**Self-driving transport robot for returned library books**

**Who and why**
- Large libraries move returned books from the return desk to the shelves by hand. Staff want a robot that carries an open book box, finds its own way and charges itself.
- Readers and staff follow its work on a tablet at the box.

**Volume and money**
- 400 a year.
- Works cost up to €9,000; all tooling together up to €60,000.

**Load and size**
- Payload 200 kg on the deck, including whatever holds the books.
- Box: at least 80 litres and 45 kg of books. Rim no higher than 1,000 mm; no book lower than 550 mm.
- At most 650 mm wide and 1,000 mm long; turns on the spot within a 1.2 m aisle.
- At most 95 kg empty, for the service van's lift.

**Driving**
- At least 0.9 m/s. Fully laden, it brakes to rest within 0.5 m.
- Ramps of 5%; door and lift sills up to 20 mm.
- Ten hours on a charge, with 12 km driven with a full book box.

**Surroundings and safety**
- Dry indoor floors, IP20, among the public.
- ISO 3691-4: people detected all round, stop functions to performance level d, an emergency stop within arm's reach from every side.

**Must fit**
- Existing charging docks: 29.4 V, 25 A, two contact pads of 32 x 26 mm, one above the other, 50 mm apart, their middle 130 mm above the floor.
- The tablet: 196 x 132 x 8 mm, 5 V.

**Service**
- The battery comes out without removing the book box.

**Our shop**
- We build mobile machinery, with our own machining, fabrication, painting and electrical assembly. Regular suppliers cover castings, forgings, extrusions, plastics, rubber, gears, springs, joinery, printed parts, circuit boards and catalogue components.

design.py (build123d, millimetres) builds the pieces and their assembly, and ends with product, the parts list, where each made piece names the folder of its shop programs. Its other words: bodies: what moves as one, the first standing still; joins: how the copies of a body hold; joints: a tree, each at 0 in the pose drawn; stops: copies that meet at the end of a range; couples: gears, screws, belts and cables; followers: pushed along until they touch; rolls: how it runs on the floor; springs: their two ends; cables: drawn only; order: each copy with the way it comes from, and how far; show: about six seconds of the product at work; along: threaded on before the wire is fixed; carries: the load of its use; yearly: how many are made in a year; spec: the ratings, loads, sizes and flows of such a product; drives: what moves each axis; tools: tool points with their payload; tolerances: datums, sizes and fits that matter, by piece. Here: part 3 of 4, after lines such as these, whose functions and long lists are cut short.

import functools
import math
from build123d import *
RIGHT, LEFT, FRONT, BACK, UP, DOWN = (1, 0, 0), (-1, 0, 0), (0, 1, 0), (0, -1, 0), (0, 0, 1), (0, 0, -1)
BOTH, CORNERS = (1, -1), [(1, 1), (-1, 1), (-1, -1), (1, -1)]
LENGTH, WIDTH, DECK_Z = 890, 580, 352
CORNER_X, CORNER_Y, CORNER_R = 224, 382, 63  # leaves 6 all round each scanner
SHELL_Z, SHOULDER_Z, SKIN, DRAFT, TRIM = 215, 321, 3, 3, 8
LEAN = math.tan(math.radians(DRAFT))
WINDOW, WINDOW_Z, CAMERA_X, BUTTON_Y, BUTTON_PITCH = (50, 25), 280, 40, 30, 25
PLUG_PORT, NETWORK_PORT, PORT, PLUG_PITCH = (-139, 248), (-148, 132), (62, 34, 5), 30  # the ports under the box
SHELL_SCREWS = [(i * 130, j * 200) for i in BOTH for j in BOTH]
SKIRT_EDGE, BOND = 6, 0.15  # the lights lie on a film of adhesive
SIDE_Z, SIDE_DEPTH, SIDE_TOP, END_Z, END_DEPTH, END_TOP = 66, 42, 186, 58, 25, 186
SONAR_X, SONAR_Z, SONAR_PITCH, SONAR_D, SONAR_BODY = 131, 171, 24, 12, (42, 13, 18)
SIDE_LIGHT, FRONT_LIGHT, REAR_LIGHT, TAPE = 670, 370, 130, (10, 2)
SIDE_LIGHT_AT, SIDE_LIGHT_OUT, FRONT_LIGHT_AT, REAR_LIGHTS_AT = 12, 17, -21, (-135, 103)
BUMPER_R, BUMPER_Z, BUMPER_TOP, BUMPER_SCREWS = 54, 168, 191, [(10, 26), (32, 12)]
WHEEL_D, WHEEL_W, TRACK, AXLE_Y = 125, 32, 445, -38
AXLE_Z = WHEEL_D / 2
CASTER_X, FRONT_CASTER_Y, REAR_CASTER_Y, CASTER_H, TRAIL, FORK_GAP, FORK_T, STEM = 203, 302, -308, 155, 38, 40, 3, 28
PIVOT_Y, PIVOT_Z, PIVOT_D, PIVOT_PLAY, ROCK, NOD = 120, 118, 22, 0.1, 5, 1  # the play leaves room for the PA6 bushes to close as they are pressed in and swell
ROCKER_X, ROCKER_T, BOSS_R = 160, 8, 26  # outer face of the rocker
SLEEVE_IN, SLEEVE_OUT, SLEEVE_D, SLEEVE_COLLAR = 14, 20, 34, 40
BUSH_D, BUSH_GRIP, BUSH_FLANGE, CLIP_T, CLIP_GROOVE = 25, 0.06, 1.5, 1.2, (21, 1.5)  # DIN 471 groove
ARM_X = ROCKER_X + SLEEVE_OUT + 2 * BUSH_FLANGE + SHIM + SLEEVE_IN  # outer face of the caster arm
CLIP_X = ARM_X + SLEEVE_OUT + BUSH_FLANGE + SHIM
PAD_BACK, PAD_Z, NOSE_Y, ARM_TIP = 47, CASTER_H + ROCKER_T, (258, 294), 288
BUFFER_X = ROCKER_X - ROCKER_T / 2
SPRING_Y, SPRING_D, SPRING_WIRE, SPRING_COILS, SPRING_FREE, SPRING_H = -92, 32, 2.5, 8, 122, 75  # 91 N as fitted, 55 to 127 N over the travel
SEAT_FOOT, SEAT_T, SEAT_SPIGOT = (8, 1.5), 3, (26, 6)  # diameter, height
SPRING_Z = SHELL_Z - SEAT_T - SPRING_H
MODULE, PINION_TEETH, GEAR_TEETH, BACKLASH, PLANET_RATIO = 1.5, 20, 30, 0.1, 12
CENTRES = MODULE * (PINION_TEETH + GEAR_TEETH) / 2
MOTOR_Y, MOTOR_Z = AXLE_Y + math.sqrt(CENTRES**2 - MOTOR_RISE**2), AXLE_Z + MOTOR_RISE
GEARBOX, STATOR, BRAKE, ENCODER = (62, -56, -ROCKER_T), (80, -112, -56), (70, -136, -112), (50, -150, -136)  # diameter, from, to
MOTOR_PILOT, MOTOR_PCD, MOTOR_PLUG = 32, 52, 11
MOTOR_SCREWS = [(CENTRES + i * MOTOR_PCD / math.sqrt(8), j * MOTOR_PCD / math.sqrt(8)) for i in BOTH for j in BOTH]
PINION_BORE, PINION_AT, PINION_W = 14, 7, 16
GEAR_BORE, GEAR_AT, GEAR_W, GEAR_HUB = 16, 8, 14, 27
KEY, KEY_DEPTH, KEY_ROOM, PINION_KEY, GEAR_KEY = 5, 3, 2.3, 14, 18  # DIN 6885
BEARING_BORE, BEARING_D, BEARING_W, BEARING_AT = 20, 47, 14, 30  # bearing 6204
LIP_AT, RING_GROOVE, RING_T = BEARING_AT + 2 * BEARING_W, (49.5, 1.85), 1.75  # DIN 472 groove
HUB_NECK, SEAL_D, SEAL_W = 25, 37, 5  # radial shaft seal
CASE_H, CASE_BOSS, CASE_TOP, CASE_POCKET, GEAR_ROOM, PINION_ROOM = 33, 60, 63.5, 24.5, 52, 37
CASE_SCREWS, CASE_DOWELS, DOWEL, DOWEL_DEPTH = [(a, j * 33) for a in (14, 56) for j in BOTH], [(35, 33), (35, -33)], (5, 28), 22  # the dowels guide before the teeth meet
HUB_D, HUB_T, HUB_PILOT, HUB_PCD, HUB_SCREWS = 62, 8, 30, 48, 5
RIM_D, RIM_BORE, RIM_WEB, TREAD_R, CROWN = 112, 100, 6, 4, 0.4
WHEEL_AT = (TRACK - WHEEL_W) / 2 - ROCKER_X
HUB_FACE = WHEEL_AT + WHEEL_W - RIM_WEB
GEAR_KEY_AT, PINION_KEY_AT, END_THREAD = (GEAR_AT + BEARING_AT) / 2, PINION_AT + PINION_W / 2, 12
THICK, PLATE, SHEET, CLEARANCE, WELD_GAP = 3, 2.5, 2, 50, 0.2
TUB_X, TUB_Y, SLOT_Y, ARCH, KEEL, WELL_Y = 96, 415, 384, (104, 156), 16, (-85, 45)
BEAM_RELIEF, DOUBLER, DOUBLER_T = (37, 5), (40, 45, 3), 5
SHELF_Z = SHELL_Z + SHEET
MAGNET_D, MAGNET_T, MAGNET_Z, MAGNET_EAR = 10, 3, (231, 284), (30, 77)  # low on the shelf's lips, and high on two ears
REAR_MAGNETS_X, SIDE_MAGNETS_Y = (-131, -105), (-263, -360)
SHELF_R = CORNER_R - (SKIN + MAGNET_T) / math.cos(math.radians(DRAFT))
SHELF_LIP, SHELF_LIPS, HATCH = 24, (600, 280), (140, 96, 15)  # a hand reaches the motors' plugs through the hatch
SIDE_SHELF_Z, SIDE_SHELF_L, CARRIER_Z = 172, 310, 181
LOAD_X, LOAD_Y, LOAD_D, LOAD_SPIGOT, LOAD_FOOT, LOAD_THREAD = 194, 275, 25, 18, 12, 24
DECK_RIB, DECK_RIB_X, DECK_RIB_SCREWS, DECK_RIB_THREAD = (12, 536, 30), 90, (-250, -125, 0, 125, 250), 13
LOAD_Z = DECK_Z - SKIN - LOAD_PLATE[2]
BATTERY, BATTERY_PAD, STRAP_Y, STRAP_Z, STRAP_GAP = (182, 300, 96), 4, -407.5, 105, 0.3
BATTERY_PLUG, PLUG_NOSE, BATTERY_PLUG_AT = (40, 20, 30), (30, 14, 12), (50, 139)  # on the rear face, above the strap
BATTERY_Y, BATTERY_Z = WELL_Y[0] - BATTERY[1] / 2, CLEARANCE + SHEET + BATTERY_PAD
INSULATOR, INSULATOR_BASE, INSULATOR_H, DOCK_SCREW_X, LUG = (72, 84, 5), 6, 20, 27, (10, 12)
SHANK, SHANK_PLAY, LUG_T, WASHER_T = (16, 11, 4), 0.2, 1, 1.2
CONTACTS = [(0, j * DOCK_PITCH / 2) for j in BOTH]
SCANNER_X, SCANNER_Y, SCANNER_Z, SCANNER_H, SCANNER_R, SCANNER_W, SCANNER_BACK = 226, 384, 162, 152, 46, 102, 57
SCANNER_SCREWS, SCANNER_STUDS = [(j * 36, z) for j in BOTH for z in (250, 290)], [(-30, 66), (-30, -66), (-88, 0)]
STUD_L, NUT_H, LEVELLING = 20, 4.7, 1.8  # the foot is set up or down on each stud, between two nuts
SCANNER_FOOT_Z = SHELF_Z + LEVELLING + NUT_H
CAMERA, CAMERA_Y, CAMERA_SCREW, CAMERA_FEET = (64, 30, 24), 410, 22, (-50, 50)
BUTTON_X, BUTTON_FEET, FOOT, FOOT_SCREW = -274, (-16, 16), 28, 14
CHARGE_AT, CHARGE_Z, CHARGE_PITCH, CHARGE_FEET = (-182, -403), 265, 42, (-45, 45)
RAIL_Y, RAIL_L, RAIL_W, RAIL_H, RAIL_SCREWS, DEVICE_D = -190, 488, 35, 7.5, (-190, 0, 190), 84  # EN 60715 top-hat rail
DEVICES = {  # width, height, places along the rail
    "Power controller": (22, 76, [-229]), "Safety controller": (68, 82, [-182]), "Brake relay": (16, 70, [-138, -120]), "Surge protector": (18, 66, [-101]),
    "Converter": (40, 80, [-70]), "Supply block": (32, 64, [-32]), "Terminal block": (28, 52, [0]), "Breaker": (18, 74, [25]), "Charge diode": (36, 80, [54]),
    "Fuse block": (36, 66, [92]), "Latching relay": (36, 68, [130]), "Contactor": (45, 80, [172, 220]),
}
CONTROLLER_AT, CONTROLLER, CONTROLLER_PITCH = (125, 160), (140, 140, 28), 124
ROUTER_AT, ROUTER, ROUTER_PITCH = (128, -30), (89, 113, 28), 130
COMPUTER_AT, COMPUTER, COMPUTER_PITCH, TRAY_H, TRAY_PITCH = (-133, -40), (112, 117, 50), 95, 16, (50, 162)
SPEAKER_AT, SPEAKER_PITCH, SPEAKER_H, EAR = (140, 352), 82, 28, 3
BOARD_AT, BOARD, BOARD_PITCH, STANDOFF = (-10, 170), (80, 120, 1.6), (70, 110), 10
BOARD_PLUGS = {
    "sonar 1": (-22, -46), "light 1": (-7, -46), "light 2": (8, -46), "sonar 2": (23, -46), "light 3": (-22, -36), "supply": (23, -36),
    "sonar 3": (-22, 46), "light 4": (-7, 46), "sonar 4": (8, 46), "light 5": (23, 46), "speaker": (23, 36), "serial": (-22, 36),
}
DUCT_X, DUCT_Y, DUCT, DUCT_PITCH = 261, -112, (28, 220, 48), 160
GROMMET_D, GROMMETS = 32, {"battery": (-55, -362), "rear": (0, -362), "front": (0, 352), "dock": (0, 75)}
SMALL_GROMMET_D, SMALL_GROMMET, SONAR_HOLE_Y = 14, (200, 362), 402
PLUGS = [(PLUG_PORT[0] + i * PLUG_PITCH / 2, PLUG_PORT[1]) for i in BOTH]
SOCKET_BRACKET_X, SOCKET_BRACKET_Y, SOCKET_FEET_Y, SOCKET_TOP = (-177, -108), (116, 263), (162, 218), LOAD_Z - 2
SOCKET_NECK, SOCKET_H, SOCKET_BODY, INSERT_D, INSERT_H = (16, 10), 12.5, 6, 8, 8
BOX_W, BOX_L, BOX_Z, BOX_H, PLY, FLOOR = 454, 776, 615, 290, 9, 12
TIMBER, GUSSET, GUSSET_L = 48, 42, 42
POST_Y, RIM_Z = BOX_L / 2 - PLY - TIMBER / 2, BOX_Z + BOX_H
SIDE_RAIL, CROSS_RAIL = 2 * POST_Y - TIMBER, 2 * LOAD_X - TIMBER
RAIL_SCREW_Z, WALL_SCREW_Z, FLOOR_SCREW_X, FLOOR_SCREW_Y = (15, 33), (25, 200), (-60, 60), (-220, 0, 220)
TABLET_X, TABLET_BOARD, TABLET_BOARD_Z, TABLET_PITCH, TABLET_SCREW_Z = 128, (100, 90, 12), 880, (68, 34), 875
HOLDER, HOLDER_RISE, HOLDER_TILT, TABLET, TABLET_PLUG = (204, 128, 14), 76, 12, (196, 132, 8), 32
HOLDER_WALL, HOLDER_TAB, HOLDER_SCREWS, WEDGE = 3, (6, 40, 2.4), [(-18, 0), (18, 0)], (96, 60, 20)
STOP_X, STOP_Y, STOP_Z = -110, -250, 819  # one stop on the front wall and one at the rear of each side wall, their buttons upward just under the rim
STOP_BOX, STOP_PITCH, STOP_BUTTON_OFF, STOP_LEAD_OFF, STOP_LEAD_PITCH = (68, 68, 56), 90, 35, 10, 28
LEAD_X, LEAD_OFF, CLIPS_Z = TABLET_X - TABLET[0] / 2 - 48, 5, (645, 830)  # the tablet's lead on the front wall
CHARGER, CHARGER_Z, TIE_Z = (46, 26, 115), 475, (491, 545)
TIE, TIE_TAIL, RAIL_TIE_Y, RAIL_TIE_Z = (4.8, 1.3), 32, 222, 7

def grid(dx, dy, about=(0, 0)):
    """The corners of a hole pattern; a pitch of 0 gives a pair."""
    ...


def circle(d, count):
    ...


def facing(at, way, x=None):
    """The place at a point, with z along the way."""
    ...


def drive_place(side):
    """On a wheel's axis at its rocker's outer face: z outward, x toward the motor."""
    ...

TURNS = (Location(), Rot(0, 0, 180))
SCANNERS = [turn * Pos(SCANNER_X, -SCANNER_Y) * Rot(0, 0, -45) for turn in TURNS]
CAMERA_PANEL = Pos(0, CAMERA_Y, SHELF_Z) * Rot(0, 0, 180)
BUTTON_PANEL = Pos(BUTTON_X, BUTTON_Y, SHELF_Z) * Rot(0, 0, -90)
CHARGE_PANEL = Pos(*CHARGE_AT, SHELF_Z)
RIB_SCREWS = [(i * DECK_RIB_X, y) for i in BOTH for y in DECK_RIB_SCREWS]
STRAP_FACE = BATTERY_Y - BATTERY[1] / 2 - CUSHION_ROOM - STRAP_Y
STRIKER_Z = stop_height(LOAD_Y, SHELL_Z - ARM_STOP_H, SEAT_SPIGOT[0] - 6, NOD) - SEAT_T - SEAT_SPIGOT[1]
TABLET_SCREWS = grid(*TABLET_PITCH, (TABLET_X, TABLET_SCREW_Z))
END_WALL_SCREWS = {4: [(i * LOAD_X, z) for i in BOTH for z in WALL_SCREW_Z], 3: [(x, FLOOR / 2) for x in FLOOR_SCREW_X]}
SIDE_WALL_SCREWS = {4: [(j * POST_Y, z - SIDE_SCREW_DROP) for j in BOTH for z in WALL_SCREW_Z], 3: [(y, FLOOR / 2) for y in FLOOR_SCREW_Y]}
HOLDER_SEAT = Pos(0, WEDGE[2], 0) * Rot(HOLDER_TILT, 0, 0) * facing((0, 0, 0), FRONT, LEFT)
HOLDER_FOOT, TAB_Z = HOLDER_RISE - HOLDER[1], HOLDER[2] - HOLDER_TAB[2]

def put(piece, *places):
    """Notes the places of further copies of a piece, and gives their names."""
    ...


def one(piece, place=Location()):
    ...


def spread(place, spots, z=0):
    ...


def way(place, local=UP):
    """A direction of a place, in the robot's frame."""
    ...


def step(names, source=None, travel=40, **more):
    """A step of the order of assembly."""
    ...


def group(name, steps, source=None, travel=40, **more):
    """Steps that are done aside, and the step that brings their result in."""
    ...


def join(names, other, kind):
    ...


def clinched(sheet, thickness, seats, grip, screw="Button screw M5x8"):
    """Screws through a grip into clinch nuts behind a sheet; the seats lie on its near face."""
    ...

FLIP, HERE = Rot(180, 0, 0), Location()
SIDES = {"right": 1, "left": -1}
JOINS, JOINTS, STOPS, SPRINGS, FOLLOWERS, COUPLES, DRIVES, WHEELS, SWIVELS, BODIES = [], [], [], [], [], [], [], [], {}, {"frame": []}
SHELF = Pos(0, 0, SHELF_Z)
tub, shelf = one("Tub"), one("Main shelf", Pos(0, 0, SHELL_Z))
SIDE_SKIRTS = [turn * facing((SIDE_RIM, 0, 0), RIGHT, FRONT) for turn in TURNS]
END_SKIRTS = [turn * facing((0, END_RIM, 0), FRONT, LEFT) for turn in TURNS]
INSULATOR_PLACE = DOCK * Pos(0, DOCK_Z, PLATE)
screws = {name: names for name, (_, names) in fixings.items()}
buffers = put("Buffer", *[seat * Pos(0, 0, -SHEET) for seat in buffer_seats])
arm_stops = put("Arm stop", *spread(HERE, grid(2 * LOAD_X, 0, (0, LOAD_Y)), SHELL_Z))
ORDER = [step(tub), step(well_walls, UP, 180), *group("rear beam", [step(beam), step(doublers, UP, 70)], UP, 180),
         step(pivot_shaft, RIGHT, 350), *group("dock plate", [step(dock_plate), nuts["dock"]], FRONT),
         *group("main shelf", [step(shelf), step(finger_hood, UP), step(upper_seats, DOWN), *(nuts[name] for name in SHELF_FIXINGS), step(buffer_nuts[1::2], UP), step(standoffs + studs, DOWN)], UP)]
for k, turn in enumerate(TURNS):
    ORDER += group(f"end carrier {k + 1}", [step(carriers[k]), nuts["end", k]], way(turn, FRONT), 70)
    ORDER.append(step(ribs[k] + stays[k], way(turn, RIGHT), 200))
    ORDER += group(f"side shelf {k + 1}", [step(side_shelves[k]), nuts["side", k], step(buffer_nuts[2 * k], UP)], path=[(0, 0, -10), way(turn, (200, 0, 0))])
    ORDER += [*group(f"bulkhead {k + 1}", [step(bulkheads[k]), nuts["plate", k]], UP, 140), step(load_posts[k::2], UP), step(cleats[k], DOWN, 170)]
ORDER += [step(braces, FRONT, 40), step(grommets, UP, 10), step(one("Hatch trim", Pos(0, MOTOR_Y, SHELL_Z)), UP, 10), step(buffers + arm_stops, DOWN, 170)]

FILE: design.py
def caster(name, x, y, body, seat):
    """A caster under a seat of that thickness: its copies on that body, and its steps."""
    swivel, outer = Pos(x, y), math.copysign(1, x)
    axle = facing((x, y - TRAIL, AXLE_Z), (outer, 0, 0))
    race, fork = one("Caster race", swivel), one("Caster fork", swivel)
    washer, nut = one("Washer M12", swivel * Pos(0, 0, CASTER_H + seat)), one("Lock nut M12", swivel * Pos(0, 0, CASTER_H + seat + 2.5))
    wheel, sleeve = one("Caster wheel", axle), one("Caster sleeve", axle * Pos(0, 0, -FORK_GAP / 2))
    cheek = Pos(0, 0, FORK_GAP / 2 + FORK_T)
    bolt, axle_nut = one("Axle bolt", axle * cheek), one("Lock nut M8", axle * FLIP * cheek)
    BODIES[f"{name} fork"], BODIES[f"{name} caster wheel"] = [fork, sleeve, bolt, axle_nut], [wheel]
    JOINTS.append({"name": f"{name} swivel", "type": "hinge", "on": body, "moves": f"{name} fork", "at": [x, y, CASTER_H - 10], "axis": UP})
    JOINTS.append({"name": f"{name} caster", "type": "hinge", "on": f"{name} fork", "moves": f"{name} caster wheel", "at": [x, y - TRAIL, AXLE_Z], "axis": LEFT})
    WHEELS.append([f"{name} caster", wheel])
    SWIVELS[f"{name} swivel"] = outer
    return [race, washer, nut], [step([race, fork], DOWN), step(washer, UP, 30), step(nut, UP, 30), step([wheel, sleeve], DOWN, 90),
                                 step(bolt, way(axle), 65), step(axle_nut, way(axle, DOWN), 20)]


def bushed(plate, pivot):
    """Welds a sleeve into a rocker or caster arm and presses two bushes into it: the copies, and their steps."""
    sleeve, bushes = one("Pivot sleeve", pivot), put("Pivot bush", pivot * Pos(0, 0, SLEEVE_OUT), pivot * FLIP * Pos(0, 0, SLEEVE_IN))
    join(sleeve, plate, "weld")
    join(bushes, sleeve, "press")
    return [sleeve, *bushes], [step(sleeve, way(pivot)), step(bushes[0], way(pivot)), step(bushes[1], way(pivot, DOWN))]


# Each rocker carries a gearmotor and a drive wheel. The gear case is packed with grease, which both bearings share, bedded on flange sealant
# and shut by a shaft seal; its screws and the gearbox's get threadlocker. Rocker and caster arm slide onto their journal from the side. The
# spring is squeezed in between its seats while the rocker hangs down.
for k, (name, side) in enumerate(SIDES.items()):
    hub, out, inward = drive_place(side), (side, 0, 0), (-side, 0, 0)
    motor = hub * Pos(CENTRES, 0) * Rot(0, 0, 180 / PINION_TEETH)
    pivots = [facing((side * x, PIVOT_Y, PIVOT_Z), out) for x in (ROCKER_X, ARM_X)]
    rocker, arm = [one(piece, facing((side * (x - ROCKER_T / 2) - ROCKER_T / 2, 0, 0), RIGHT, FRONT)) for piece, x in (("Rocker", ROCKER_X), ("Caster arm", ARM_X))]
    (rocker_eye, rocker_eye_steps), (arm_eye, arm_eye_steps) = bushed(rocker, pivots[0]), bushed(arm, pivots[1])
    pad = one("Caster pad", facing((side * CASTER_X, FRONT_CASTER_Y, CASTER_H if side > 0 else PAD_Z), (0, 0, side), out))
    spring_ends = [(side * BUFFER_X, SPRING_Y, z) for z in (SPRING_Z, SPRING_Z + SPRING_H)]
    spring = one("Rocker spring", Pos(spring_ends[0]))
    seat, striker = put("Spring seat", Pos(spring_ends[0]) * Pos(0, 0, -SEAT_T), Pos(side * LOAD_X, LOAD_Y, STRIKER_Z))
    housing = one("Gearbox housing", hub * Pos(CENTRES, 0))
    stator, brake, encoder = [one(piece, facing(motor.position, out, UP)) for piece in ("Motor stator", "Motor brake", "Motor encoder")]
    carrier, rotor, pinion = one("Planet carrier", motor), one("Motor rotor", motor), one("Pinion", motor * Pos(0, 0, PINION_AT))
    motor_screws = put("Cap screw M5x16", *spread(hub, MOTOR_SCREWS))
    pinion_key = one("Pinion key", motor * Pos(PINION_BORE / 2 - KEY_DEPTH, 0, PINION_KEY_AT))
    gear_key = one("Gear key", hub * Pos(GEAR_BORE / 2 - KEY_DEPTH, 0, GEAR_KEY_AT))
    shaft_ends = [motor * Pos(0, 0, PINION_AT + PINION_W), hub * Pos(0, 0, GEAR_AT) * FLIP]
    end_washers, end_screws = put("End washer", *shaft_ends), put("Button screw M5x12", *[end * Pos(0, 0, 2) for end in shaft_ends])
    case, shaft, wheel_gear = one("Gear case", hub), one("Wheel shaft", hub), one("Wheel gear", hub * Pos(0, 0, GEAR_AT))
    dowels, case_screws = put("Dowel", *spread(hub, CASE_DOWELS, -ROCKER_T)), put("Cap screw M5x40", *spread(hub, CASE_SCREWS, CASE_H))
    bearings = [hub * Pos(0, 0, BEARING_AT + n * BEARING_W) for n in (1, 0)]
    outer_rings, inner_rings = put("Bearing outer ring", *bearings), put("Bearing inner ring", *bearings)
    ring, seal = one("Bore circlip", hub * Pos(0, 0, BEARING_AT - RING_T)), one("Shaft seal", hub * Pos(0, 0, CASE_TOP - SEAL_W))
    rim, tread = one("Wheel rim", hub * Pos(0, 0, WHEEL_AT)), one("Tread", hub * Pos(0, 0, WHEEL_AT))
    wheel_screws = put("Countersunk screw M6x12", *spread(hub, circle(HUB_PCD, HUB_SCREWS), HUB_FACE + RIM_WEB))
    join(seat, rocker, "weld")
    join([pad, striker], arm, "weld")
    join(dowels, rocker, "press")
    join([*outer_rings, seal], case, "press")
    join(inner_rings, shaft, "press")
    join(tread, rim, "overmould")
    join(end_screws[0], carrier, "glue")  # medium threadlocker on the screws that turn
    join([end_screws[1], *wheel_screws], shaft, "glue")
    JOINTS += [
        {"name": f"{name} rocker", "type": "hinge", "on": "frame", "moves": f"{name} rocker", "at": [side * ROCKER_X, PIVOT_Y, PIVOT_Z], "axis": RIGHT, "range": [-ROCK, ROCK], "holds_by": "load"},
        {"name": f"{name} arm", "type": "hinge", "on": "frame", "moves": f"{name} arm", "at": [side * ARM_X, PIVOT_Y, PIVOT_Z], "axis": RIGHT, "range": [-ROCK, NOD], "holds_by": "load"},
        {"name": f"{name} wheel", "type": "hinge", "on": f"{name} rocker", "moves": f"{name} wheel", "at": [side * TRACK / 2, AXLE_Y, AXLE_Z], "axis": LEFT},
        {"name": f"{name} pinion", "type": "hinge", "on": f"{name} rocker", "moves": f"{name} pinion", "at": [side * ROCKER_X, MOTOR_Y, MOTOR_Z], "axis": LEFT},
        {"name": f"{name} rotor", "type": "hinge", "on": f"{name} rocker", "moves": f"{name} rotor", "at": [side * (ROCKER_X + STATOR[2]), MOTOR_Y, MOTOR_Z], "axis": LEFT},
    ]
    caster_copies, caster_steps = caster(f"front {name}", side * CASTER_X, FRONT_CASTER_Y, f"{name} arm", ROCKER_T)
    BODIES[f"{name} rocker"] = [rocker, seat, *rocker_eye, housing, stator, brake, encoder, *motor_screws, case, *dowels, *case_screws, *outer_rings, ring, seal]
    BODIES[f"{name} arm"] = [arm, pad, striker, *arm_eye, *caster_copies]
    BODIES[f"{name} wheel"] = [shaft, *inner_rings, gear_key, wheel_gear, end_washers[1], end_screws[1], rim, tread, *wheel_screws]
    BODIES[f"{name} pinion"] = [carrier, pinion_key, pinion, end_washers[0], end_screws[0]]
    BODIES[f"{name} rotor"] = [rotor]
    STOPS += [{"joint": f"{name} rocker", "at": at, "between": [rocker, buffers[2 * k + n]]} for n, at in enumerate((-ROCK, ROCK))]
    STOPS.append({"joint": f"{name} arm", "at": NOD, "between": [striker, arm_stops[k]]})
    FOLLOWERS.append({"joint": f"{name} arm", "between": [pad, rocker], "pushed": True})
    SPRINGS.append({"copy": spring, "from": [f"{name} rocker", spring_ends[0]], "to": ["frame", spring_ends[1]]})
    COUPLES += [{"follows": f"{name} pinion", "drive": f"{name} wheel", "ratio": -GEAR_TEETH / PINION_TEETH, "between": [pinion, wheel_gear]},
                {"follows": f"{name} rotor", "drive": f"{name} pinion", "ratio": PLANET_RATIO, "between": [rotor, carrier], "unit": True}]
    # 0.95 N m at 3,000 rpm through 18 to 1 at 88%; the controller allows twice that current for a moment
    DRIVES.append({"joint": f"{name} wheel", "by": [stator, rotor], "rated": 15, "peak": 30, "speed": 1000, "brake": True})
    WHEELS.append([f"{name} wheel", tread])
    key_path = [[6 * v for v in way(hub, RIGHT)], [40 * v for v in inward]]
    head = group(f"{name} hub", [step(case), *(step(pair, inward, 65) for pair in zip(outer_rings, inner_rings)), step(ring, inward), step(seal, out), step(shaft, out, 70),
                                 step(gear_key, path=key_path), step(wheel_gear, inward), step(end_washers[1], inward), step(end_screws[1], inward)], out)
    wheel = group(f"{name} drive wheel", [step(rim), step(tread, in_place="poured")], out)  # the tread is injected round the rim
    ORDER += group(f"{name} drive", [
        step(rocker), step(seat, UP), *rocker_eye_steps, step(dowels, out),
        step([housing, carrier, stator, rotor, brake, encoder], inward), step(motor_screws, out), step(pinion_key, way(motor, RIGHT), 10), step(pinion, out),
        step(end_washers[0], out), step(end_screws[0], out), *head, step(case_screws, out, 50), *wheel, step(wheel_screws, out)], out, 300)
    thrust_washers = put("Thrust washer", *[pivot * Pos(0, 0, SLEEVE_OUT + BUSH_FLANGE) for pivot in pivots])
    ORDER += [step(spring, path=[(SPRING_D * side, 0, 0), (0, 0, -220)]), step(thrust_washers[0], out, 60),
              *group(f"{name} caster arm", [step(arm), step(pad, DOWN), step(striker, UP), *arm_eye_steps, *caster_steps], out, 150),
              step(thrust_washers[1], out, 15), step(one("Shaft circlip", facing((side * CLIP_X, PIVOT_Y, PIVOT_Z), out)), in_place="opened")]

for name, side in SIDES.items():
    ORDER += caster(f"rear {name}", side * CASTER_X, REAR_CASTER_Y, "frame", PLATE + DOUBLER_T)[1]
ORDER.append(step(one("Access plug", Pos(-CASTER_X, REAR_CASTER_Y, SHELL_Z)), UP, 10))  # the right-hand hole lies close under the scanner's bracket

# Electrics on the main shelf
din_rail = one("DIN rail", Pos(0, RAIL_Y, SHELF_Z))
devices = [one(name, Pos(x, RAIL_Y, SHELF_Z + RAIL_H)) for name, (_, _, spots) in DEVICES.items() for x in spots]
join(devices, din_rail, "snap")
units = [din_rail, *put("Cable duct", *spread(SHELF, grid(2 * DUCT_X, 0, (0, DUCT_Y)))), one("Motor controller", Pos(*CONTROLLER_AT, SHELF_Z)),
         one("Router", Pos(*ROUTER_AT, SHELF_Z)), one("Speaker", Pos(*SPEAKER_AT, SHELF_Z)), one("Button bracket", BUTTON_PANEL), one("Charge bracket", CHARGE_PANEL)]
BOARD_PLACE, TRAY = Pos(*BOARD_AT, SHELL_Z + STANDOFF), Pos(*COMPUTER_AT, SHELF_Z)
ORDER += [step(units, UP, 140), *(step(screws[name], UP, 15) for name in ("rail", "ducts", "controller", "router", "speaker", "buttons", "charge")), step(devices, UP, 130),
          step(one("Interface board", BOARD_PLACE), UP, 130), step(put("Button screw M3x6", *spread(BOARD_PLACE, grid(*BOARD_PITCH), BOARD[2])), UP, 15)]
computer_screws = put("Button screw M3x6", *spread(TRAY * Pos(0, 0, TRAY_H - SHEET) * FLIP, grid(COMPUTER_PITCH, 0)))
ORDER += group("computer", [step(one("Computer tray", TRAY)), step(one("Computer", TRAY * Pos(0, 0, TRAY_H)), UP), step(computer_screws, DOWN)], UP, 140)
for piece, nut, bracket, x, z in (("Power button", "Panel nut M16", BUTTON_PANEL, BUTTON_PITCH / 2, WINDOW_Z), ("Reset button", "Panel nut M16", BUTTON_PANEL, -BUTTON_PITCH / 2, WINDOW_Z),
                                  ("Brake release switch", "Panel nut M16", CHARGE_PANEL, -CHARGE_PITCH, CHARGE_Z), ("Charge socket", "Panel nut M22", CHARGE_PANEL, CHARGE_PITCH, CHARGE_Z)):
    seat = bracket * facing((x, 0, z - SHELF_Z), BACK, RIGHT)
    ORDER += [step(one(piece, seat), way(seat), 50), step(one(nut, seat * FLIP * Pos(0, 0, THICK) * Rot(0, 0, 30)), way(seat, DOWN), 42)]
seat = CHARGE_PANEL * facing((0, 0, CHARGE_Z - SHELF_Z), BACK, RIGHT)
ORDER += [step(one("Disconnect switch", seat), FRONT, 35), step(one("Panel nut M22", seat), BACK, 30)]

for k, place in enumerate(SCANNERS):
    back = put("Button screw M5x10", *[place * facing((-SCANNER_BACK - THICK, y, z), LEFT) for y, z in SCANNER_SCREWS])
    ORDER += [step(put("Nut M5", *spread(place, SCANNER_STUDS, SCANNER_FOOT_Z - NUT_H)), UP, 20),
              *group(f"scanner {k + 1}", [step(one("Scanner bracket", place)), step(one("Scanner", place), way(place, RIGHT), 70), step(back, way(place, LEFT))], UP, 200),
              step(put("Lock nut M5", *spread(place, SCANNER_STUDS, SCANNER_FOOT_Z + THICK)), UP, 20)]
CAMERAS = [facing((i * CAMERA_X, CAMERA_Y, WINDOW_Z), FRONT, RIGHT) for i in BOTH]
camera_screws = put("Button screw M3x6", *[p for place in CAMERAS for p in spread(place * FLIP, grid(2 * CAMERA_SCREW, 0), SHEET)])
ORDER += group("cameras", [step(one("Camera bracket", CAMERA_PANEL)), step(put("Depth camera", *CAMERAS), FRONT), step(camera_screws, BACK)], UP, 140)
SOCKETS = spread(HERE, [*PLUGS, NETWORK_PORT], SOCKET_TOP)
deck_sockets = [one(piece, place * Pos(0, 0, -THICK)) for piece, place in zip(("Stop socket", "Deck socket", "Network socket"), SOCKETS)]
ORDER += group("deck sockets", [step(one("Socket bracket")), step(deck_sockets, DOWN), step(put("Socket nut", *SOCKETS), UP)], UP, 140)
ORDER += [step(screws[name], UP, 15) for name in ("tray", "cameras", "sockets")]  # now the whole harness is laid, with every terminal open from above
hatch_cover = one("Hatch cover", Pos(0, MOTOR_Y, SHELF_Z + 2))
join(hatch_cover, "Hatch trim-1", "press")
ORDER.append(step(hatch_cover, UP, 60))

# Battery and dock contacts
battery_pad, strap = one("Battery pad", Pos(0, BATTERY_Y, CLEARANCE + SHEET)), one("Battery strap", Pos(0, STRAP_Y, STRAP_Z))
join(battery_pad, tub, "glue")
cushion = one("Battery cushion", facing((0, STRAP_Y + STRAP_FACE, STRAP_Z), FRONT, LEFT))
join(cushion, strap, "glue")
strap_ends = [clinched(strap, THICK, [facing((i * (TUB_X - SHEET - STRAP_GAP), STRAP_Y, STRAP_Z), (i, 0, 0))], SHEET + STRAP_GAP) for i in BOTH]
LINERS = [*(facing((i * BATTERY[0] / 2, BATTERY_Y, STRAP_Z), (i, 0, 0), FRONT) for i in BOTH), Pos(0, REAR_CASTER_Y, BATTERY_Z + BATTERY[2])]
battery, liners = one("Battery", Pos(0, BATTERY_Y, BATTERY_Z)), put("Battery liner", *LINERS)
join(liners, battery, "glue")
ORDER += [step(battery_pad, BACK, 340), *group("battery", [step(battery), *(step(name, way(place)) for name, place in zip(liners, LINERS))], BACK, 370),
          *group("strap", [step(strap), *(nuts for nuts, _ in strap_ends), step(cushion, FRONT)], BACK), step(strap_ends[0][1], RIGHT, 15), step(strap_ends[1][1], LEFT, 15)]
battery_plug = one("Battery plug", facing((BATTERY_PLUG_AT[0], BATTERY_Y - BATTERY[1] / 2, BATTERY_PLUG_AT[1]), BACK, RIGHT))
join(battery_plug, battery, "press")
ORDER.append(step(battery_plug, BACK, 70))
LUGS = spread(INSULATOR_PLACE * FLIP, CONTACTS, SHANK_PLAY + WASHER_T)
lug_stack = [step(put(piece, *[lug * Pos(0, 0, z) for lug in LUGS]), BACK)
             for piece, z in (("Contact washer", -WASHER_T), ("Ring lug", 0), ("Spring washer", LUG_T), ("Contact screw", LUG_T + WASHER_T))]
ORDER += group("dock", [step(one("Dock insulator", INSULATOR_PLACE)), step(put("Dock contact", *spread(INSULATOR_PLACE, CONTACTS, INSULATOR_H)), FRONT), *lug_stack], FRONT)
ORDER.append(step(screws["dock"], FRONT))


def ledge(skirt, top, along, out):
    """A place on a skirt's top ledge: y outward, z up."""
    return skirt * Pos(along, top + BOND - (TRIM + out) * LEAN, out) * facing((0, 0, 0), FRONT, LEFT) * Rot(-DRAFT, 0, 0)


def lit(skirt, kind, places):
    """Bonds LED tapes and their diffusers to a skirt, and gives the steps."""
    tapes, diffusers = put(f"{kind} LED tape", *places), put(f"{kind} diffuser", *places)
    join(tapes + diffusers, skirt, "glue")
    return [step(skirt), step(tapes, UP), step(diffusers, UP)]


# Bumpers, skirts and shell
SIDE_LIGHTS = [ledge(place, SIDE_TOP, SIDE_LIGHT_AT, SIDE_LIGHT_OUT) for place in SIDE_SKIRTS]
END_LIGHTS = [[ledge(END_SKIRTS[0], END_TOP, FRONT_LIGHT_AT, 0)], [ledge(END_SKIRTS[1], END_TOP, x, 0) for x in REAR_LIGHTS_AT]]
for k, (turn, end) in enumerate(zip(TURNS, ("Front", "Rear"))):
    corner = turn * Pos(CORNER_X, CORNER_Y)
    ORDER += [step(one("Corner bumper", corner), way(turn, (0.7, 0.7, 0)), 90),
              step(put("Bumper screw", *[p * FLIP for p in spread(corner, BUMPER_SCREWS, CARRIER_Z - THICK)]), DOWN, 15)]
    ORDER += group(f"side skirt {k + 1}", lit(one("Side skirt", SIDE_SKIRTS[k]), "Side", [SIDE_LIGHTS[k]]), way(SIDE_SKIRTS[k]), 50)
    skirt, sonars = one(f"{end} skirt", END_SKIRTS[k]), put("Ultrasonic sensor", *spread(END_SKIRTS[k], grid(2 * SONAR_X, 0, (0, SONAR_Z)), END_DEPTH - SKIN))
    join(sonars, skirt, "glue")
    ORDER += group(f"end skirt {k + 1}", [*lit(skirt, end, END_LIGHTS[k]), step(sonars, way(END_SKIRTS[k], DOWN))], way(END_SKIRTS[k]), 50)
    ORDER += [step(screws["side", k], way(SIDE_SKIRTS[k]), 15), step(screws["end", k], way(END_SKIRTS[k]), 15)]

DECK = Pos(0, 0, DECK_Z)
top_shell, cover, deck_cap = one("Top shell"), one("Corner cover"), one("Deck cap", DECK * Pos(*NETWORK_PORT) * Rot(0, 0, 90))
MAGNETS = [facing((x, (z - SHELL_Z) * LEAN - CORNER_Y - SHELF_R, z), (0, -1, LEAN)) for x, z in zip(REAR_MAGNETS_X, MAGNET_Z)]
MAGNETS += [facing(((z - SHELL_Z) * LEAN - CORNER_X - SHELF_R, y, z), (-1, 0, LEAN)) for y, z in zip(SIDE_MAGNETS_Y, MAGNET_Z)]
magnets = put("Magnet", *MAGNETS)
join(magnets, cover, "glue")
join(magnets, shelf, "magnet")
join(deck_cap, top_shell, "press")
ORDER += group("deck", [step(one("Load plate", Pos(0, 0, LOAD_Z))), step(put("Deck rib", *spread(HERE, grid(2 * DECK_RIB_X, 0), LOAD_Z)), DOWN),
                        step(put("Countersunk screw M5x16", *spread(DECK, RIB_SCREWS, -SKIN)), UP)], UP, 60)
ORDER += [step(screws["plate", 0] + screws["plate", 1], UP), step(top_shell, UP, 150),
          step([*put("Button screw M5x8", *spread(DECK, SHELL_SCREWS)), deck_cap], UP),
          *group("corner cover", [step(cover), *(step(m, way(p, DOWN), 10) for m, p in zip(magnets, MAGNETS))], (-0.7, -0.7, 0), 60)]

# The stand and the book box. The four bolts bear on pine, so they take 5 N m and threadlocker.
posts = {(i, j): one("Right-hand post" if i == j else "Left-hand post", Pos(i * LOAD_X, j * POST_Y, DECK_Z) * TURNS[j < 0]) for i, j in CORNERS}
stand_bolts = spread(DECK, grid(2 * LOAD_X, 2 * LOAD_Y), TIMBER)
side_rails = put("Side rail", *spread(DECK, grid(2 * LOAD_X, 0)))
ORDER += [step(side_rails, UP), step(put("Washer M10", *stand_bolts), UP),
          step(put("Stand bolt", *[p * Pos(0, 0, 2.5) for p in stand_bolts]), UP, 80)]
for j in BOTH:
    cross_rail = one("Cross rail", Pos(0, j * POST_Y, DECK_Z + TIMBER) * Rot(0, 0, 90))
    steps = [step(cross_rail)]
    for i in BOTH:
        gusset = one("Gusset", facing((i * CROSS_RAIL / 2, j * POST_Y, DECK_Z + 2 * TIMBER), (0, i, 0), (-i, 0, 0)))
        join([cross_rail, posts[i, j]], gusset, "glue")
        across = put("Wood screw 5x80", *[facing((i * (LOAD_X + TIMBER / 2), j * POST_Y, DECK_Z + TIMBER + z), (i, 0, 0)) for z in RAIL_SCREW_Z])
        steps += [step(posts[i, j], (i, 0, 0)), step(across, (i, 0, 0), 95), step(gusset, (-i * 0.7, 0, 0.7))]
    along = put("Wood screw 5x80", *[facing((i * LOAD_X, j * (POST_Y + TIMBER / 2), DECK_Z + z), (0, j, 0)) for i in BOTH for z in RAIL_SCREW_Z])
    ORDER += [*group("front trestle" if j > 0 else "rear trestle", steps, (0, j, 0), 80), step(along, (0, j, 0), 95)]

# The box is built on the stand, so that nothing has to fit over the posts: each wall comes from its own side and is screwed to them. The floor
# has play round the posts, and gap-filling glue takes up the timber's scatter at the seams.
WALLS = [(piece, turn * facing((BOX_W / 2 - PLY, 0, BOX_Z), RIGHT, FRONT), SIDE_WALL_SCREWS) for piece, turn in zip(("Right box side", "Left box side"), TURNS)]
WALLS += [(piece, turn * facing((0, BOX_L / 2 - PLY, BOX_Z), FRONT, LEFT), END_WALL_SCREWS) for piece, turn in zip(("Box front", "Box back"), TURNS)]
box_floor, walls = one("Box floor", Pos(0, 0, BOX_Z + FLOOR) * FLIP), [one(piece, place) for piece, place, _ in WALLS]
join(walls, box_floor, "glue")
for end_wall in walls[2:]:
    join(walls[:2], end_wall, "glue")
for board, (_, place, pattern) in zip(walls, WALLS):
    ORDER += [step(board, way(place)), step(put("Wood screw 4x30", *spread(place, pattern[4], PLY)), way(place))]
    if board == walls[0]:
        ORDER.append(step(box_floor, UP, 320))
    ORDER.append(step(put("Wood screw 3x25", *spread(place, pattern[3], PLY)), way(place)))
STATIONS = [facing((STOP_X, BOX_L / 2, STOP_Z), BACK, RIGHT), facing((BOX_W / 2, STOP_Y, STOP_Z), LEFT, BACK), facing((-BOX_W / 2, STOP_Y, STOP_Z), RIGHT, FRONT)]
for place in STATIONS:
    ORDER += [step([one("Stop box", place), one("Stop button", place * facing((0, STOP_BOX[1] / 2, -STOP_BUTTON_OFF), FRONT))], way(place, DOWN)),
              step(put("Button screw M5x20", *spread(place, grid(STOP_PITCH, 0), PLY)), way(place)),
              step(put("Lock nut M5", *spread(place * FLIP, grid(STOP_PITCH, 0), EAR)), way(place, DOWN))]
STOP_IN, STOP_OUT = STOP_X - STOP_LEAD_PITCH / 2, STOP_X + STOP_LEAD_PITCH / 2
STOP_AFT, STOP_FORE = STOP_Y - STOP_LEAD_PITCH / 2, STOP_Y + STOP_LEAD_PITCH / 2
for board, places in ((walls[2], [facing((x, BOX_L / 2, CLIPS_Z[0]), FRONT, LEFT) for x in (STOP_IN, STOP_OUT)]),
                      (walls[0], [facing((BOX_W / 2, y, CLIPS_Z[0]), RIGHT, FRONT) for y in (STOP_FORE, STOP_AFT)]),
                      (walls[1], [facing((-BOX_W / 2, STOP_AFT, CLIPS_Z[0]), LEFT, BACK)]),
                      (box_floor, [*(facing((STOP_OUT, y, BOX_Z), DOWN, RIGHT) for y in (-200, 0, 220)), facing((FLOOR_SCREW_X[1], STOP_FORE, BOX_Z), DOWN, FRONT),
                                   *(facing((x, STOP_AFT, BOX_Z), DOWN, FRONT) for x in FLOOR_SCREW_X)])):
    clips = put("Stop lead clip", *places)
    join(clips, board, "glue")
    ORDER.append(step(clips, way(places[0])))
guards = put("Corner guard", *[Pos(i * BOX_W / 2, j * BOX_L / 2, RIM_Z) * Rot(0, 0, 90 * k) for k, (i, j) in enumerate(CORNERS)])
join(guards[:2], walls[2], "glue")
join(guards[2:], walls[3], "glue")
WEDGE_PLACE = Pos(TABLET_X, BOX_L / 2 + TABLET_BOARD[2], TABLET_SCREW_Z)
HOLDER_PLACE = WEDGE_PLACE * HOLDER_SEAT
TABLET_PLACE = HOLDER_PLACE * Pos(0, HOLDER_FOOT + HOLDER_WALL, HOLDER_WALL)
holder, tablet, screen = one("Tablet holder", HOLDER_PLACE), one("Tablet", TABLET_PLACE), one("Tablet screen", TABLET_PLACE)
charger, ties = one("Tablet charger", Pos(-LOAD_X, POST_Y - TIMBER / 2, CHARGER_Z)), put("Cable tie", *[Pos(-LOAD_X, POST_Y, z) for z in TIE_Z])
clips = put("Cable clip", *[facing((LEAD_X, BOX_L / 2, z), FRONT, LEFT) for z in CLIPS_Z])
join(clips, walls[2], "glue")
join(tablet, holder, "rests")
join(ties, charger, "tie")
join(ties, posts[-1, 1], "tie")
rail_tie = one("Rail tie", facing((-LOAD_X, RAIL_TIE_Y + TIE[0] / 2, DECK_Z), BACK, RIGHT))
join(rail_tie, side_rails[1], "tie")
ORDER += [step(guards, UP, 60), step(one("Tablet board", facing((TABLET_X, BOX_L / 2, TABLET_BOARD_Z), FRONT, LEFT)), FRONT), step(one("Tablet wedge", WEDGE_PLACE), FRONT),
          step(put("Wood screw 4x35", *[facing((x, BOX_L / 2 - PLY, z), BACK) for x, z in TABLET_SCREWS]), BACK), step(holder, way(HOLDER_PLACE)),
          step(put("Wood screw 4x16", *spread(HOLDER_PLACE, HOLDER_SCREWS, HOLDER_WALL)), way(HOLDER_PLACE)), step([tablet, screen], way(HOLDER_PLACE, FRONT), 130),
          step(clips, FRONT), step(charger, BACK), step([*ties, rail_tie], in_place="tied"),
          step([one(piece, place * Pos(0, 0, SOCKET_H - THICK)) for piece, place in zip(("Stop plug", "Deck plug"), SOCKETS)], UP, 120)]


# Harness

def lead(d, finish, *corners, start="frame"):
    """A cable along corners, which it rounds at a radius of 3.3 diameters; its first end may ride on another body."""
    spots = [Vector(c) for c in corners]
    ways = [(b - a).normalized() for a, b in zip(spots, spots[1:])]
    points = [(spots[0], ways[0])]
    for p, a, b in zip(spots[1:], ways, ways[1:]):
        setback = 3.3 * d * math.tan(math.radians(a.get_angle(b)) / 2)
        points += [(p - a * setback, a), (p + b * setback, b)]
    points.append((spots[-1], ways[-1]))
    return {"d": d, "finish": f"{finish} rubber", "through": [["frame" if k else start, tuple(p), tuple(w)] for k, (p, w) in enumerate(points)]}


def terminal(name):
    """The x of the middle terminal of a unit on the rail."""
    return DEVICES[name][2][0]


def jumper(d, finish, x0, x1, z, face):
    """A link between two terminals on the same face of the rail's units."""
    y = face + math.copysign(3.3 * d + 3, face - RAIL_Y)
    return lead(d, finish, (x0, face, z), (x0, y, z), (x1, y, z), (x1, face, z))


def to_rail(x, y, z, face):
    """The last corners of a cable that runs along the rail at y and turns into a terminal."""
    return (x, y, z), (x, face, z)


def to_board(plug, y, z):
    """The last corners of a cable that comes from y at height z and drops into a socket of the interface board."""
    px, py, top = (BOARD_PLACE * Pos(*BOARD_PLUGS[plug], BOARD[2])).position
    return (px, y, z), (px, py, z), (px, py, top)


def rising(grommet, dx, dy, z0, z1):
    """The corners under and over a grommet."""
    x, y = GROMMETS[grommet]
    return (x + dx, y + dy, z0), (x + dx, y + dy, z1)


def from_battery(out, dx, z):
    """The first corners of a lead that leaves the side of the battery plug and rises through its grommet."""
    x, y, low, over = BATTERY_PLUG_AT[0] - BATTERY_PLUG[0] / 2, BATTERY_Y - BATTERY[1] / 2 - out, BATTERY_PLUG_AT[1], BATTERY_Z + BATTERY[2] + 13
    return (x, y, low), (x - 20, y, low), (x - 45, y, over), *rising("battery", dx, dx, over, z)


def tape_end(place, length, end):
    """The first corners of an LED tape's lead."""
    return [(place * Pos(end * (length / 2 + run), 8, 2)).position for run in (0, 11)]


# Rails and their loads:
#   Battery, 24 V 75 Ah, good for 80 A: plug > disconnect switch's first pole (100 A) > breaker (63 A) > fuse block's bar > latching relay (100 A) >
#     contactors 1 and 2 in series (100 A DC) > motor controller, in 16 mm2. The terminal block (125 A) carries the black returns and nothing else.
#     Each motor takes 14 A rated and 28 A peak from a 30 A channel, by its phase and Hall cable. With the converter: 34 A rated, 62 A peak.
#   Branches, each behind its own fuse in the fuse block: charging 35 A in 6 mm2; converter 10 A in 1.5 mm2, through the latching relay's
#     second pole; brake release 3 A in 0.5 mm2; power controller 1 A in 0.25 mm2.
#   Charge, 29.4 V 25 A: dock contacts and charge socket > one input each of the charge diode, which keeps them dead > disconnect switch's
#     second pole > fuse block; switched off, the robot is parted from battery and charger alike. A plug in the socket opens its pilot contact,
#     and the safety controller then keeps the contactors open. The diode tells it which input is live, and is disabled before the robot undocks.
#   Steady 24 V, limited to 5 A, in 0.75 mm2: converter > surge protector > supply block, with a fused way each for the computer (1 A, fuse 2 A),
#     the safety controller with scanners, encoders, coils and brakes (2.1 A, fuse 3 A) and, fused at 1 A, the router (0.2 A), the motor controller's
#     logic (0.2 A), the interface board with the lights (0.5 A) and the deck socket for the tablet (0.5 A). These blue cables, and those of
#     sensors and data, hold both poles and their signal cores.
#   One charge, 1800 Wh: 10 h of the steady rail at its full 108 W take 1200 Wh through the converter, and 15 km with a box of books 160 Wh.
#   On and off: power button > power controller > the latching relay's coils. A second press, a low battery or the computer's own request
#     starts the computer's shutdown, and the relay is dropped only when the computer has halted, or after 90 s.
#   5 V, 1 A: the interface board's converter > controller, gyroscope, ultrasonic sensors and loudspeaker. The cameras hang on USB.
#   Stop: all three stop buttons in series (two channels, by the stop socket), scanners and reset button > safety controller > both contactors, and both brake
#     relays, whose contacts lie in series. Each of the four has its own output and is read back. A stop cuts only the motors' power and the
#     brakes; the motor controller's logic stays up, and precharges its capacitors before the contactors close again.
#   Speed: both encoders are cabled to the safety controller, which feeds and watches them and passes their signals on to the motor controller.
#   Brake release: the switch behind the corner cover feeds both brakes from the battery or the charge socket, also with the robot off.
#     Its second pole makes the safety controller keep contactors and brake relays open.
#   Data: the computer has a lead to each scanner and camera, the router, the three controllers, the network socket, by CAN the battery's
#     protection board, and by RS-232 the interface board. On that board 24 V is on JST XH headers, and 5 V and signals are on JST PH.
FORE, AFT = RAIL_Y + DEVICE_D / 2, RAIL_Y - DEVICE_D / 2
FORE_LANE, AFT_LANE, CROSS_LANE, HATCH_LANE, SLOT_Z = FORE + 24, AFT - 20, 82, HATCH[0] / 2 + 14, 191
CONTROLLER_Y, ROUTER_Y = CONTROLLER_AT[1] - CONTROLLER[1] / 2, ROUTER_AT[1] - ROUTER[1] / 2
COMPUTER_AFT, COMPUTER_FORE = COMPUTER_AT[1] - COMPUTER[1] / 2, COMPUTER_AT[1] + COMPUTER[1] / 2
RELEASE_X, SWITCH_X, SOCKET_X, PANEL_Y, RELEASE_Y = *[CHARGE_AT[0] + k * CHARGE_PITCH for k in (-1, 0, 1)], CHARGE_AT[1] + 40, CHARGE_AT[1] + 28
SOCKET_Z, PLUG_Z, MAIN_POLE, CHARGE_POLE = SOCKET_TOP - THICK - SOCKET_BODY, DECK_Z + 47.5, SWITCH_X - 9, SWITCH_X + 9
SUPPLY, POWER = terminal("Supply block"), terminal("Power controller")
BLOCK, SAFETY, BREAKER, DIODE, FUSES, RELAY = [terminal(name) for name in ("Terminal block", "Safety controller", "Breaker", "Charge diode", "Fuse block", "Latching relay")]
DOCK_MINUS, DOCK_PLUS = [(lug * Pos(LUG[0], 0, LUG[1])).position for lug in LUGS]
(FIRST, SECOND), (FIRST_BRAKE, SECOND_BRAKE) = DEVICES["Contactor"][2], DEVICES["Brake relay"][2]
DATA_PINS = (BATTERY_PLUG_AT[0], BATTERY_Y - BATTERY[1] / 2 - 6)
CABLES = [
    # Battery rail
    lead(7, "red", *from_battery(22, -5, 250), (-120, -312, 250), *to_rail(MAIN_POLE, -312, 250, PANEL_Y)),
    lead(7, "red", (MAIN_POLE, PANEL_Y, 276), (MAIN_POLE, -312, 276), *to_rail(BREAKER, -312, 276, AFT)),
    jumper(7, "red", BREAKER, FUSES - 10, 250, FORE),
    jumper(7, "red", FUSES - 10, RELAY + 4, 250, AFT),
    jumper(7, "red", RELAY - 8, FIRST, 250, FORE),
    jumper(7, "red", FIRST, SECOND, 250, AFT),
    lead(7, "red", (SECOND - 14, FORE, 231), (SECOND - 14, 30, 231), *to_rail(168, 65, 231, CONTROLLER_Y)),
    lead(7, "black", *from_battery(10, 5, 246), *to_rail(BLOCK - 6, -268, 246, AFT)),
    lead(7, "black", (BLOCK + 6, FORE, 231), (BLOCK + 6, -112, 231), (191, -112, 231), (191, 30, 231), *to_rail(152, 64, 231, CONTROLLER_Y)),
    # Charging
    lead(5, "red", DOCK_PLUS, *rising("dock", 6, 0, DOCK_PLUS.Z, 270), (HATCH_LANE, 75, 270), (HATCH_LANE, -85, 270), *to_rail(DIODE - 8, -85, 270, FORE)),
    lead(5, "black", DOCK_MINUS, (DOCK_MINUS.X, 350, DOCK_MINUS.Z), (-6, 260, 148), *rising("dock", -6, -6, 148, 262), (HATCH_LANE, 69, 262), (HATCH_LANE, -85, 262), *to_rail(BLOCK + 6, -85, 262, FORE)),
    lead(5, "red", (SOCKET_X, PANEL_Y, CHARGE_Z + 4), (SOCKET_X, -340, CHARGE_Z + 4), *to_rail(DIODE - 12, -340, CHARGE_Z + 4, AFT)),
    lead(5, "black", (SOCKET_X, PANEL_Y, CHARGE_Z - 4), (SOCKET_X, -340, CHARGE_Z - 4), *to_rail(BLOCK - 6, -340, CHARGE_Z - 4, AFT)),
    lead(5, "red", (CHARGE_POLE, PANEL_Y, 256), (CHARGE_POLE, -330, 256), (-100, -330, 284), *to_rail(DIODE - 4, -330, 290, AFT)),
    lead(5, "red", (CHARGE_POLE, PANEL_Y, 276), (CHARGE_POLE, -321, 276), (58, -321, 276), (58, -258, 268), *to_rail(FUSES + 8, -258, 264, AFT)),
    lead(3, "yellow", (SOCKET_X - 6, PANEL_Y, CHARGE_Z), (SOCKET_X - 6, -287, 258), (-48, -287, 258), (-48, -266, 258), *to_rail(SAFETY + 10, -266, 258, AFT)),  # pilot
    jumper(3, "yellow", DIODE, SAFETY + 30, 288, FORE),  # status and enable
    # Steady rail
    jumper(4, "red", FUSES + 12, RELAY + 8, 274, FORE),
    jumper(4, "red", RELAY + 8, terminal("Converter"), 284, AFT),
    jumper(4, "black", BLOCK - 6, terminal("Converter"), 236, AFT),
    jumper(4, "blue", terminal("Converter"), terminal("Surge protector"), 278, FORE),
    jumper(4, "blue", terminal("Surge protector"), SUPPLY - 12, 274, AFT),
    jumper(4, "blue", SUPPLY - 4, SAFETY + 28, 242, AFT),
    lead(4, "blue", (SUPPLY - 12, FORE, 245), (SUPPLY - 12, FORE_LANE, 245), *to_rail(-100, FORE_LANE, 245, COMPUTER_AFT)),
    lead(3, "blue", (SUPPLY + 12, FORE, 239), (SUPPLY + 12, -104, 239), *to_rail(104, -104, 239, ROUTER_Y)),
    lead(3, "blue", (SUPPLY - 4, FORE, 254), (SUPPLY - 4, -76, 254), (HATCH_LANE - 6, -76, 254), (HATCH_LANE - 6, 72, 254), (HATCH_LANE - 6, 84, 264), *to_board("supply", 104, 264)),
    lead(3, "blue", (SUPPLY + 4, FORE, 254), (SUPPLY + 4, -94, 254), (HATCH_LANE + 6, -94, 254), (HATCH_LANE + 6, 30, 254), *to_rail(136, 72, 238, CONTROLLER_Y)),  # logic supply
    # Stop circuit
    jumper(3, "yellow", SAFETY + 22, FIRST_BRAKE, 284, FORE),
    jumper(3, "yellow", SAFETY + 14, SECOND_BRAKE, 278, FORE),
    jumper(3, "yellow", FIRST_BRAKE - 2, SECOND_BRAKE + 2, 280, AFT),
    jumper(3, "yellow", SAFETY + 6, FIRST, 292, FORE),
    jumper(3, "yellow", SAFETY - 2, SECOND, 296, FORE),
    lead(3, "yellow", (SAFETY - 18, FORE, 226), (SAFETY - 18, 52, 226), *to_rail(124, 52, 226, CONTROLLER_Y)),
    lead(4, "grey", (SAFETY - 26, FORE, 226), (SAFETY - 26, 58, 226), *to_rail(112, 58, 226, CONTROLLER_Y)),  # the encoders' signals
    # Brake release: its fused feed, the brakes, and the safety controller
    lead(3, "red", (RELEASE_X + 4, RELEASE_Y, CHARGE_Z), (RELEASE_X + 4, -300, CHARGE_Z), (-110, -300, 288), (36, -300, 288), (36, -265, 278), *to_rail(FUSES - 8, -265, 276, AFT)),
    *[lead(3, "yellow", (RELEASE_X - 2, RELEASE_Y, z), (RELEASE_X - 2, -293, z), (-56, -293, z), (-56, -262, z), *to_rail(x, -262, z, AFT))
      for x, z in ((SECOND_BRAKE, CHARGE_Z + 3), (SAFETY + 20, CHARGE_Z - 2))],
    # Power and reset buttons; the power controller's fused feed, its return, the latching relay's coils, and the shutdown handshake
    *[lead(3, "grey", (BUTTON_X + 28, y, WINDOW_Z), (turn, y, WINDOW_Z), (turn, -30, WINDOW_Z), (turn, -70, z), *to_rail(x, -95, z, FORE))
      for x, y, turn, z in ((POWER - 4, BUTTON_Y - BUTTON_PITCH / 2, -232, 284), (SAFETY - 28, BUTTON_Y + BUTTON_PITCH / 2, -224, 272))],
    jumper(3, "red", FUSES + 8, POWER + 6, 223, AFT),
    jumper(3, "black", BLOCK + 6, POWER, 227, AFT),
    jumper(3, "grey", RELAY, POWER - 6, 231, AFT),
    lead(3, "grey", (POWER + 4, FORE, 244), (POWER + 4, FORE_LANE, 244), *to_rail(-152, FORE_LANE, 244, COMPUTER_AFT)),
    # Data
    lead(3, "grey", (*DATA_PINS, BATTERY_PLUG_AT[1] + BATTERY_PLUG[1] / 2), (*DATA_PINS, 172), (25, -367, 178), *rising("battery", 5, -5, 188, 310),
         (-50, -118, 310), (-126, -118, 310), *to_rail(-126, -118, 252, COMPUTER_AFT)),
    lead(4, "green", (SAFETY + 12, FORE, 256), (SAFETY + 12, COMPUTER_AFT, 256)),
    lead(4, "green", (COMPUTER_AT[0] + COMPUTER[0] / 2, -74, 239), (ROUTER_AT[0] - ROUTER[0] / 2, -74, 239)),
    lead(3, "grey", (-93, COMPUTER_FORE, 277), (-93, 56, 277), (112, 56, 277), *to_rail(112, 70, 238, CONTROLLER_Y)),
    lead(3, "grey", (-105, COMPUTER_FORE, 255), (-105, 160, 255), *to_board("serial", 160, 255)),
    lead(4, "green", (*NETWORK_PORT, SOCKET_Z), *to_rail(*NETWORK_PORT, 270, COMPUTER_FORE)),
    *[lead(4, "grey", (i * CAMERA_X, CAMERA_Y, WINDOW_Z), (i * CAMERA_X, 250, WINDOW_Z), *to_rail(-126 + 6 * i, 100, 270, COMPUTER_FORE)) for i in BOTH],
    lead(3, "black", (SPEAKER_AT[0] + 18, SPEAKER_AT[1], 241), (216, SPEAKER_AT[1], 241), (216, 244, 246), *to_board("speaker", 244, 255)),
]

# Each scanner has a stop lead to the safety controller and a data lead to the computer.
(rear_stop, rear_data), (front_stop, front_data) = [[[(place * Pos(-38, SCANNER_W / 2 + run, z)).position for run in (0, 16)] for z in (296, 276)] for place in SCANNERS]
CABLES += [lead(5, "yellow", *rear_stop, (rear_stop[1].X, AFT_LANE, 296), *to_rail(SAFETY, AFT_LANE, 296, AFT)),
           lead(5, "yellow", *front_stop, (front_stop[1].X, 100, 296), (-DUCT_X, 60, 260), (-DUCT_X, AFT_LANE, 260), *to_rail(SAFETY - 20, AFT_LANE, 260, AFT)),
           lead(4, "green", *rear_data, (rear_data[1].X, 70, 284), (-60, 70, 284), *to_rail(-106, 70, 276, COMPUTER_FORE)),
           lead(4, "green", *front_data, (front_data[1].X, 200, 276), *to_rail(-168, 90, 276, COMPUTER_FORE))]
for (x, y), finish, to, z in zip(PLUGS, ("yellow", "blue"), (SAFETY - 24, SUPPLY + 4), (236, 250)):
    CABLES.append(lead(4, finish, (x, y, SOCKET_Z), (x, y, z), (x, 104, z), (3 - DUCT_X, 104, z), (3 - DUCT_X, AFT_LANE, z), *to_rail(to, AFT_LANE, z, AFT)))

# Each motor's three cables are plugged in through the hatch. They cross the bay in a free S-bend, which takes the rocker's travel.
HATCH_FORE, HATCH_AFT = [MOTOR_Y + j * (HATCH[1] / 2 - 12) for j in BOTH]
for name, i in SIDES.items():
    for d, finish, (across, back, face), low, riser, high, end in (
            (7, "orange", STATOR, 175 - 5 * i, (22 - 12 * i, HATCH_FORE - 4 + 4 * i), 246, to_rail(88 - 8 * i, 58, 236, CONTROLLER_Y)),
            (3, "grey", ENCODER, 150 + 2 * i, (-20 * i, HATCH_AFT), 288 + 2 * i, [(-20 * i, -108, 288 + 2 * i), *to_rail(SAFETY - 20, -108, 288 + 2 * i, FORE)]),
            (3, "yellow", BRAKE, 162 + 2 * i, (4 * i - 54, HATCH_AFT + 8), 265 + 3 * i, [(4 * i - 54, -112, 265 + 3 * i), *to_rail(SECOND_BRAKE, -112, 265 + 3 * i, FORE)])):
        x = i * (ROCKER_X + (back + face) / 2)
        CABLES.append(lead(d, finish, (x, MOTOR_Y, MOTOR_Z + across / 2 + MOTOR_PLUG), (x, MOTOR_Y, low), (*riser, low), (*riser, high), *end, start=f"{name} rocker"))

# Ultrasonic sensors and lights: under the scan plane to a grommet, then to the interface board.
for k, (grommet, j) in enumerate((("front", 1), ("rear", -1))):
    starts = {f"sonar {3 - 2 * k + n}": [(i * SONAR_X, j * (LENGTH / 2 - SKIN - SONAR_BODY[2] - 4), SONAR_Z), (i * SONAR_X, j * SONAR_HOLE_Y, SONAR_Z),
                                         (i * SONAR_X, j * SONAR_HOLE_Y, SLOT_Z), (i * 8, j * SONAR_HOLE_Y, SLOT_Z)] for n, i in enumerate((-1, 1))}
    if j > 0:
        tip, bend = tape_end(END_LIGHTS[0][0], FRONT_LIGHT, 1)
        starts["light 4"] = [tip, bend, (bend.X, SLOT_Y + 5, bend.Z), (0, SLOT_Y + 5, bend.Z - 2)]
    else:
        for n, i in enumerate((-1, 1)):
            tip, _ = tape_end(END_LIGHTS[1][n], REAR_LIGHT, i)
            starts[f"light {n + 1}"] = [tip, (i * 3, tip.Y, tip.Z)]
    for n, (plug, start) in enumerate(starts.items()):
        (x, _, low), z = start[-1], 244 + 4 * n
        loom = to_board(plug, 255, z) if j > 0 else [(x, -297, z), (DUCT_X + 6, -297, z), (DUCT_X + 6, CROSS_LANE, z), *to_board(plug, CROSS_LANE, z)]
        CABLES.append(lead(3, "black", *start, *rising(grommet, x, 0, low, z), *loom))
for place, i, plug in zip(SIDE_LIGHTS, BOTH, ("light 5", "light 3")):
    (tip, bend), (x, y), lane = tape_end(place, SIDE_LIGHT, -1), SMALL_GROMMET, 256 if i > 0 else CROSS_LANE
    CABLES.append(lead(3, "black", tip, bend, (i * x, i * y, SLOT_Z), (i * x, i * y, 236), (i * (DUCT_X + 6), i * 330, 236), (i * (DUCT_X + 6), lane, 239), *to_board(plug, lane, 244 if i > 0 else 250)))

# On the book box: the cable through the three stop boxes, and the tablet's supply
CHARGER_Y, STOP_LOW = POST_Y - (TIMBER + CHARGER[1]) / 2, STOP_Z - STOP_BOX[1] / 2
BESIDE_BOX, BEFORE_BOX, UNDER_BOX = BOX_W / 2 + STOP_LEAD_OFF, BOX_L / 2 + STOP_LEAD_OFF, BOX_Z - STOP_LEAD_OFF
tablet_lead = [(HOLDER_PLACE * Pos(x, HOLDER_RISE - TABLET_PLUG, HOLDER_WALL + TABLET[2] / 2)).position for x in (TABLET[0] / 2, TABLET_X - LEAD_X)]

CABLES += [
    lead(6, "black", (*PLUGS[0], PLUG_Z), (*PLUGS[0], UNDER_BOX), (STOP_IN, BEFORE_BOX, UNDER_BOX), (STOP_IN, BEFORE_BOX, STOP_LOW)),
    lead(6, "black", (STOP_OUT, BEFORE_BOX, STOP_LOW), (STOP_OUT, BEFORE_BOX, UNDER_BOX), (STOP_OUT, STOP_FORE, UNDER_BOX), (BESIDE_BOX, STOP_FORE, UNDER_BOX), (BESIDE_BOX, STOP_FORE, STOP_LOW)),
    lead(6, "black", (BESIDE_BOX, STOP_AFT, STOP_LOW), (BESIDE_BOX, STOP_AFT, UNDER_BOX), (-BESIDE_BOX, STOP_AFT, UNDER_BOX), (-BESIDE_BOX, STOP_AFT, STOP_LOW)),
    lead(5, "black", (*PLUGS[1], PLUG_Z), (*PLUGS[1], 440), (-LOAD_X, CHARGER_Y, 440), (-LOAD_X, CHARGER_Y, CHARGER_Z)),
    lead(3.5, "black", *tablet_lead, (LEAD_X, BOX_L / 2 + LEAD_OFF, 860), (LEAD_X, BOX_L / 2 + LEAD_OFF, BOX_Z - 17), (LEAD_X, 285, BOX_Z - 17),
         (-135, 305, BOX_Z - 17), (-LOAD_X, CHARGER_Y, BOX_Z - 10), (-LOAD_X, CHARGER_Y, CHARGER_Z + CHARGER[2])),
]

# Pieces

STEEL, ALLOY, SHEET_ALLOY, GEAR_STEEL = "mild steel S235", "aluminium 6061-T6", "aluminium 5052-H32", "case-hardening steel 16MnCr5"
GREY, BLUE, BLACK, WHITE = "#4d555b plastic", "#1e8cf0 plastic", "black plastic", "white plastic"
# The diffusers are opal, and blue only by their LEDs
POWDER, RUBBER, BLACKENED = "black paint", "black rubber", "blackened steel"
# The pinion puts 0.7 kN rated and 1.4 kN peak on the gearbox's shaft, 23 from its face
GEARMOTOR = "brushless motor 24 V 300 W with planetary gearbox 12:1 (taper-roller output for 3 kN radial), spring-applied brake and two-channel safety encoder"
CASTER, CASTER_WHEEL = "swivel castor 125 with double ball race and M12 stem, 100 kg", "castor wheel 125 x 32 with ball bearings and hub sleeve"
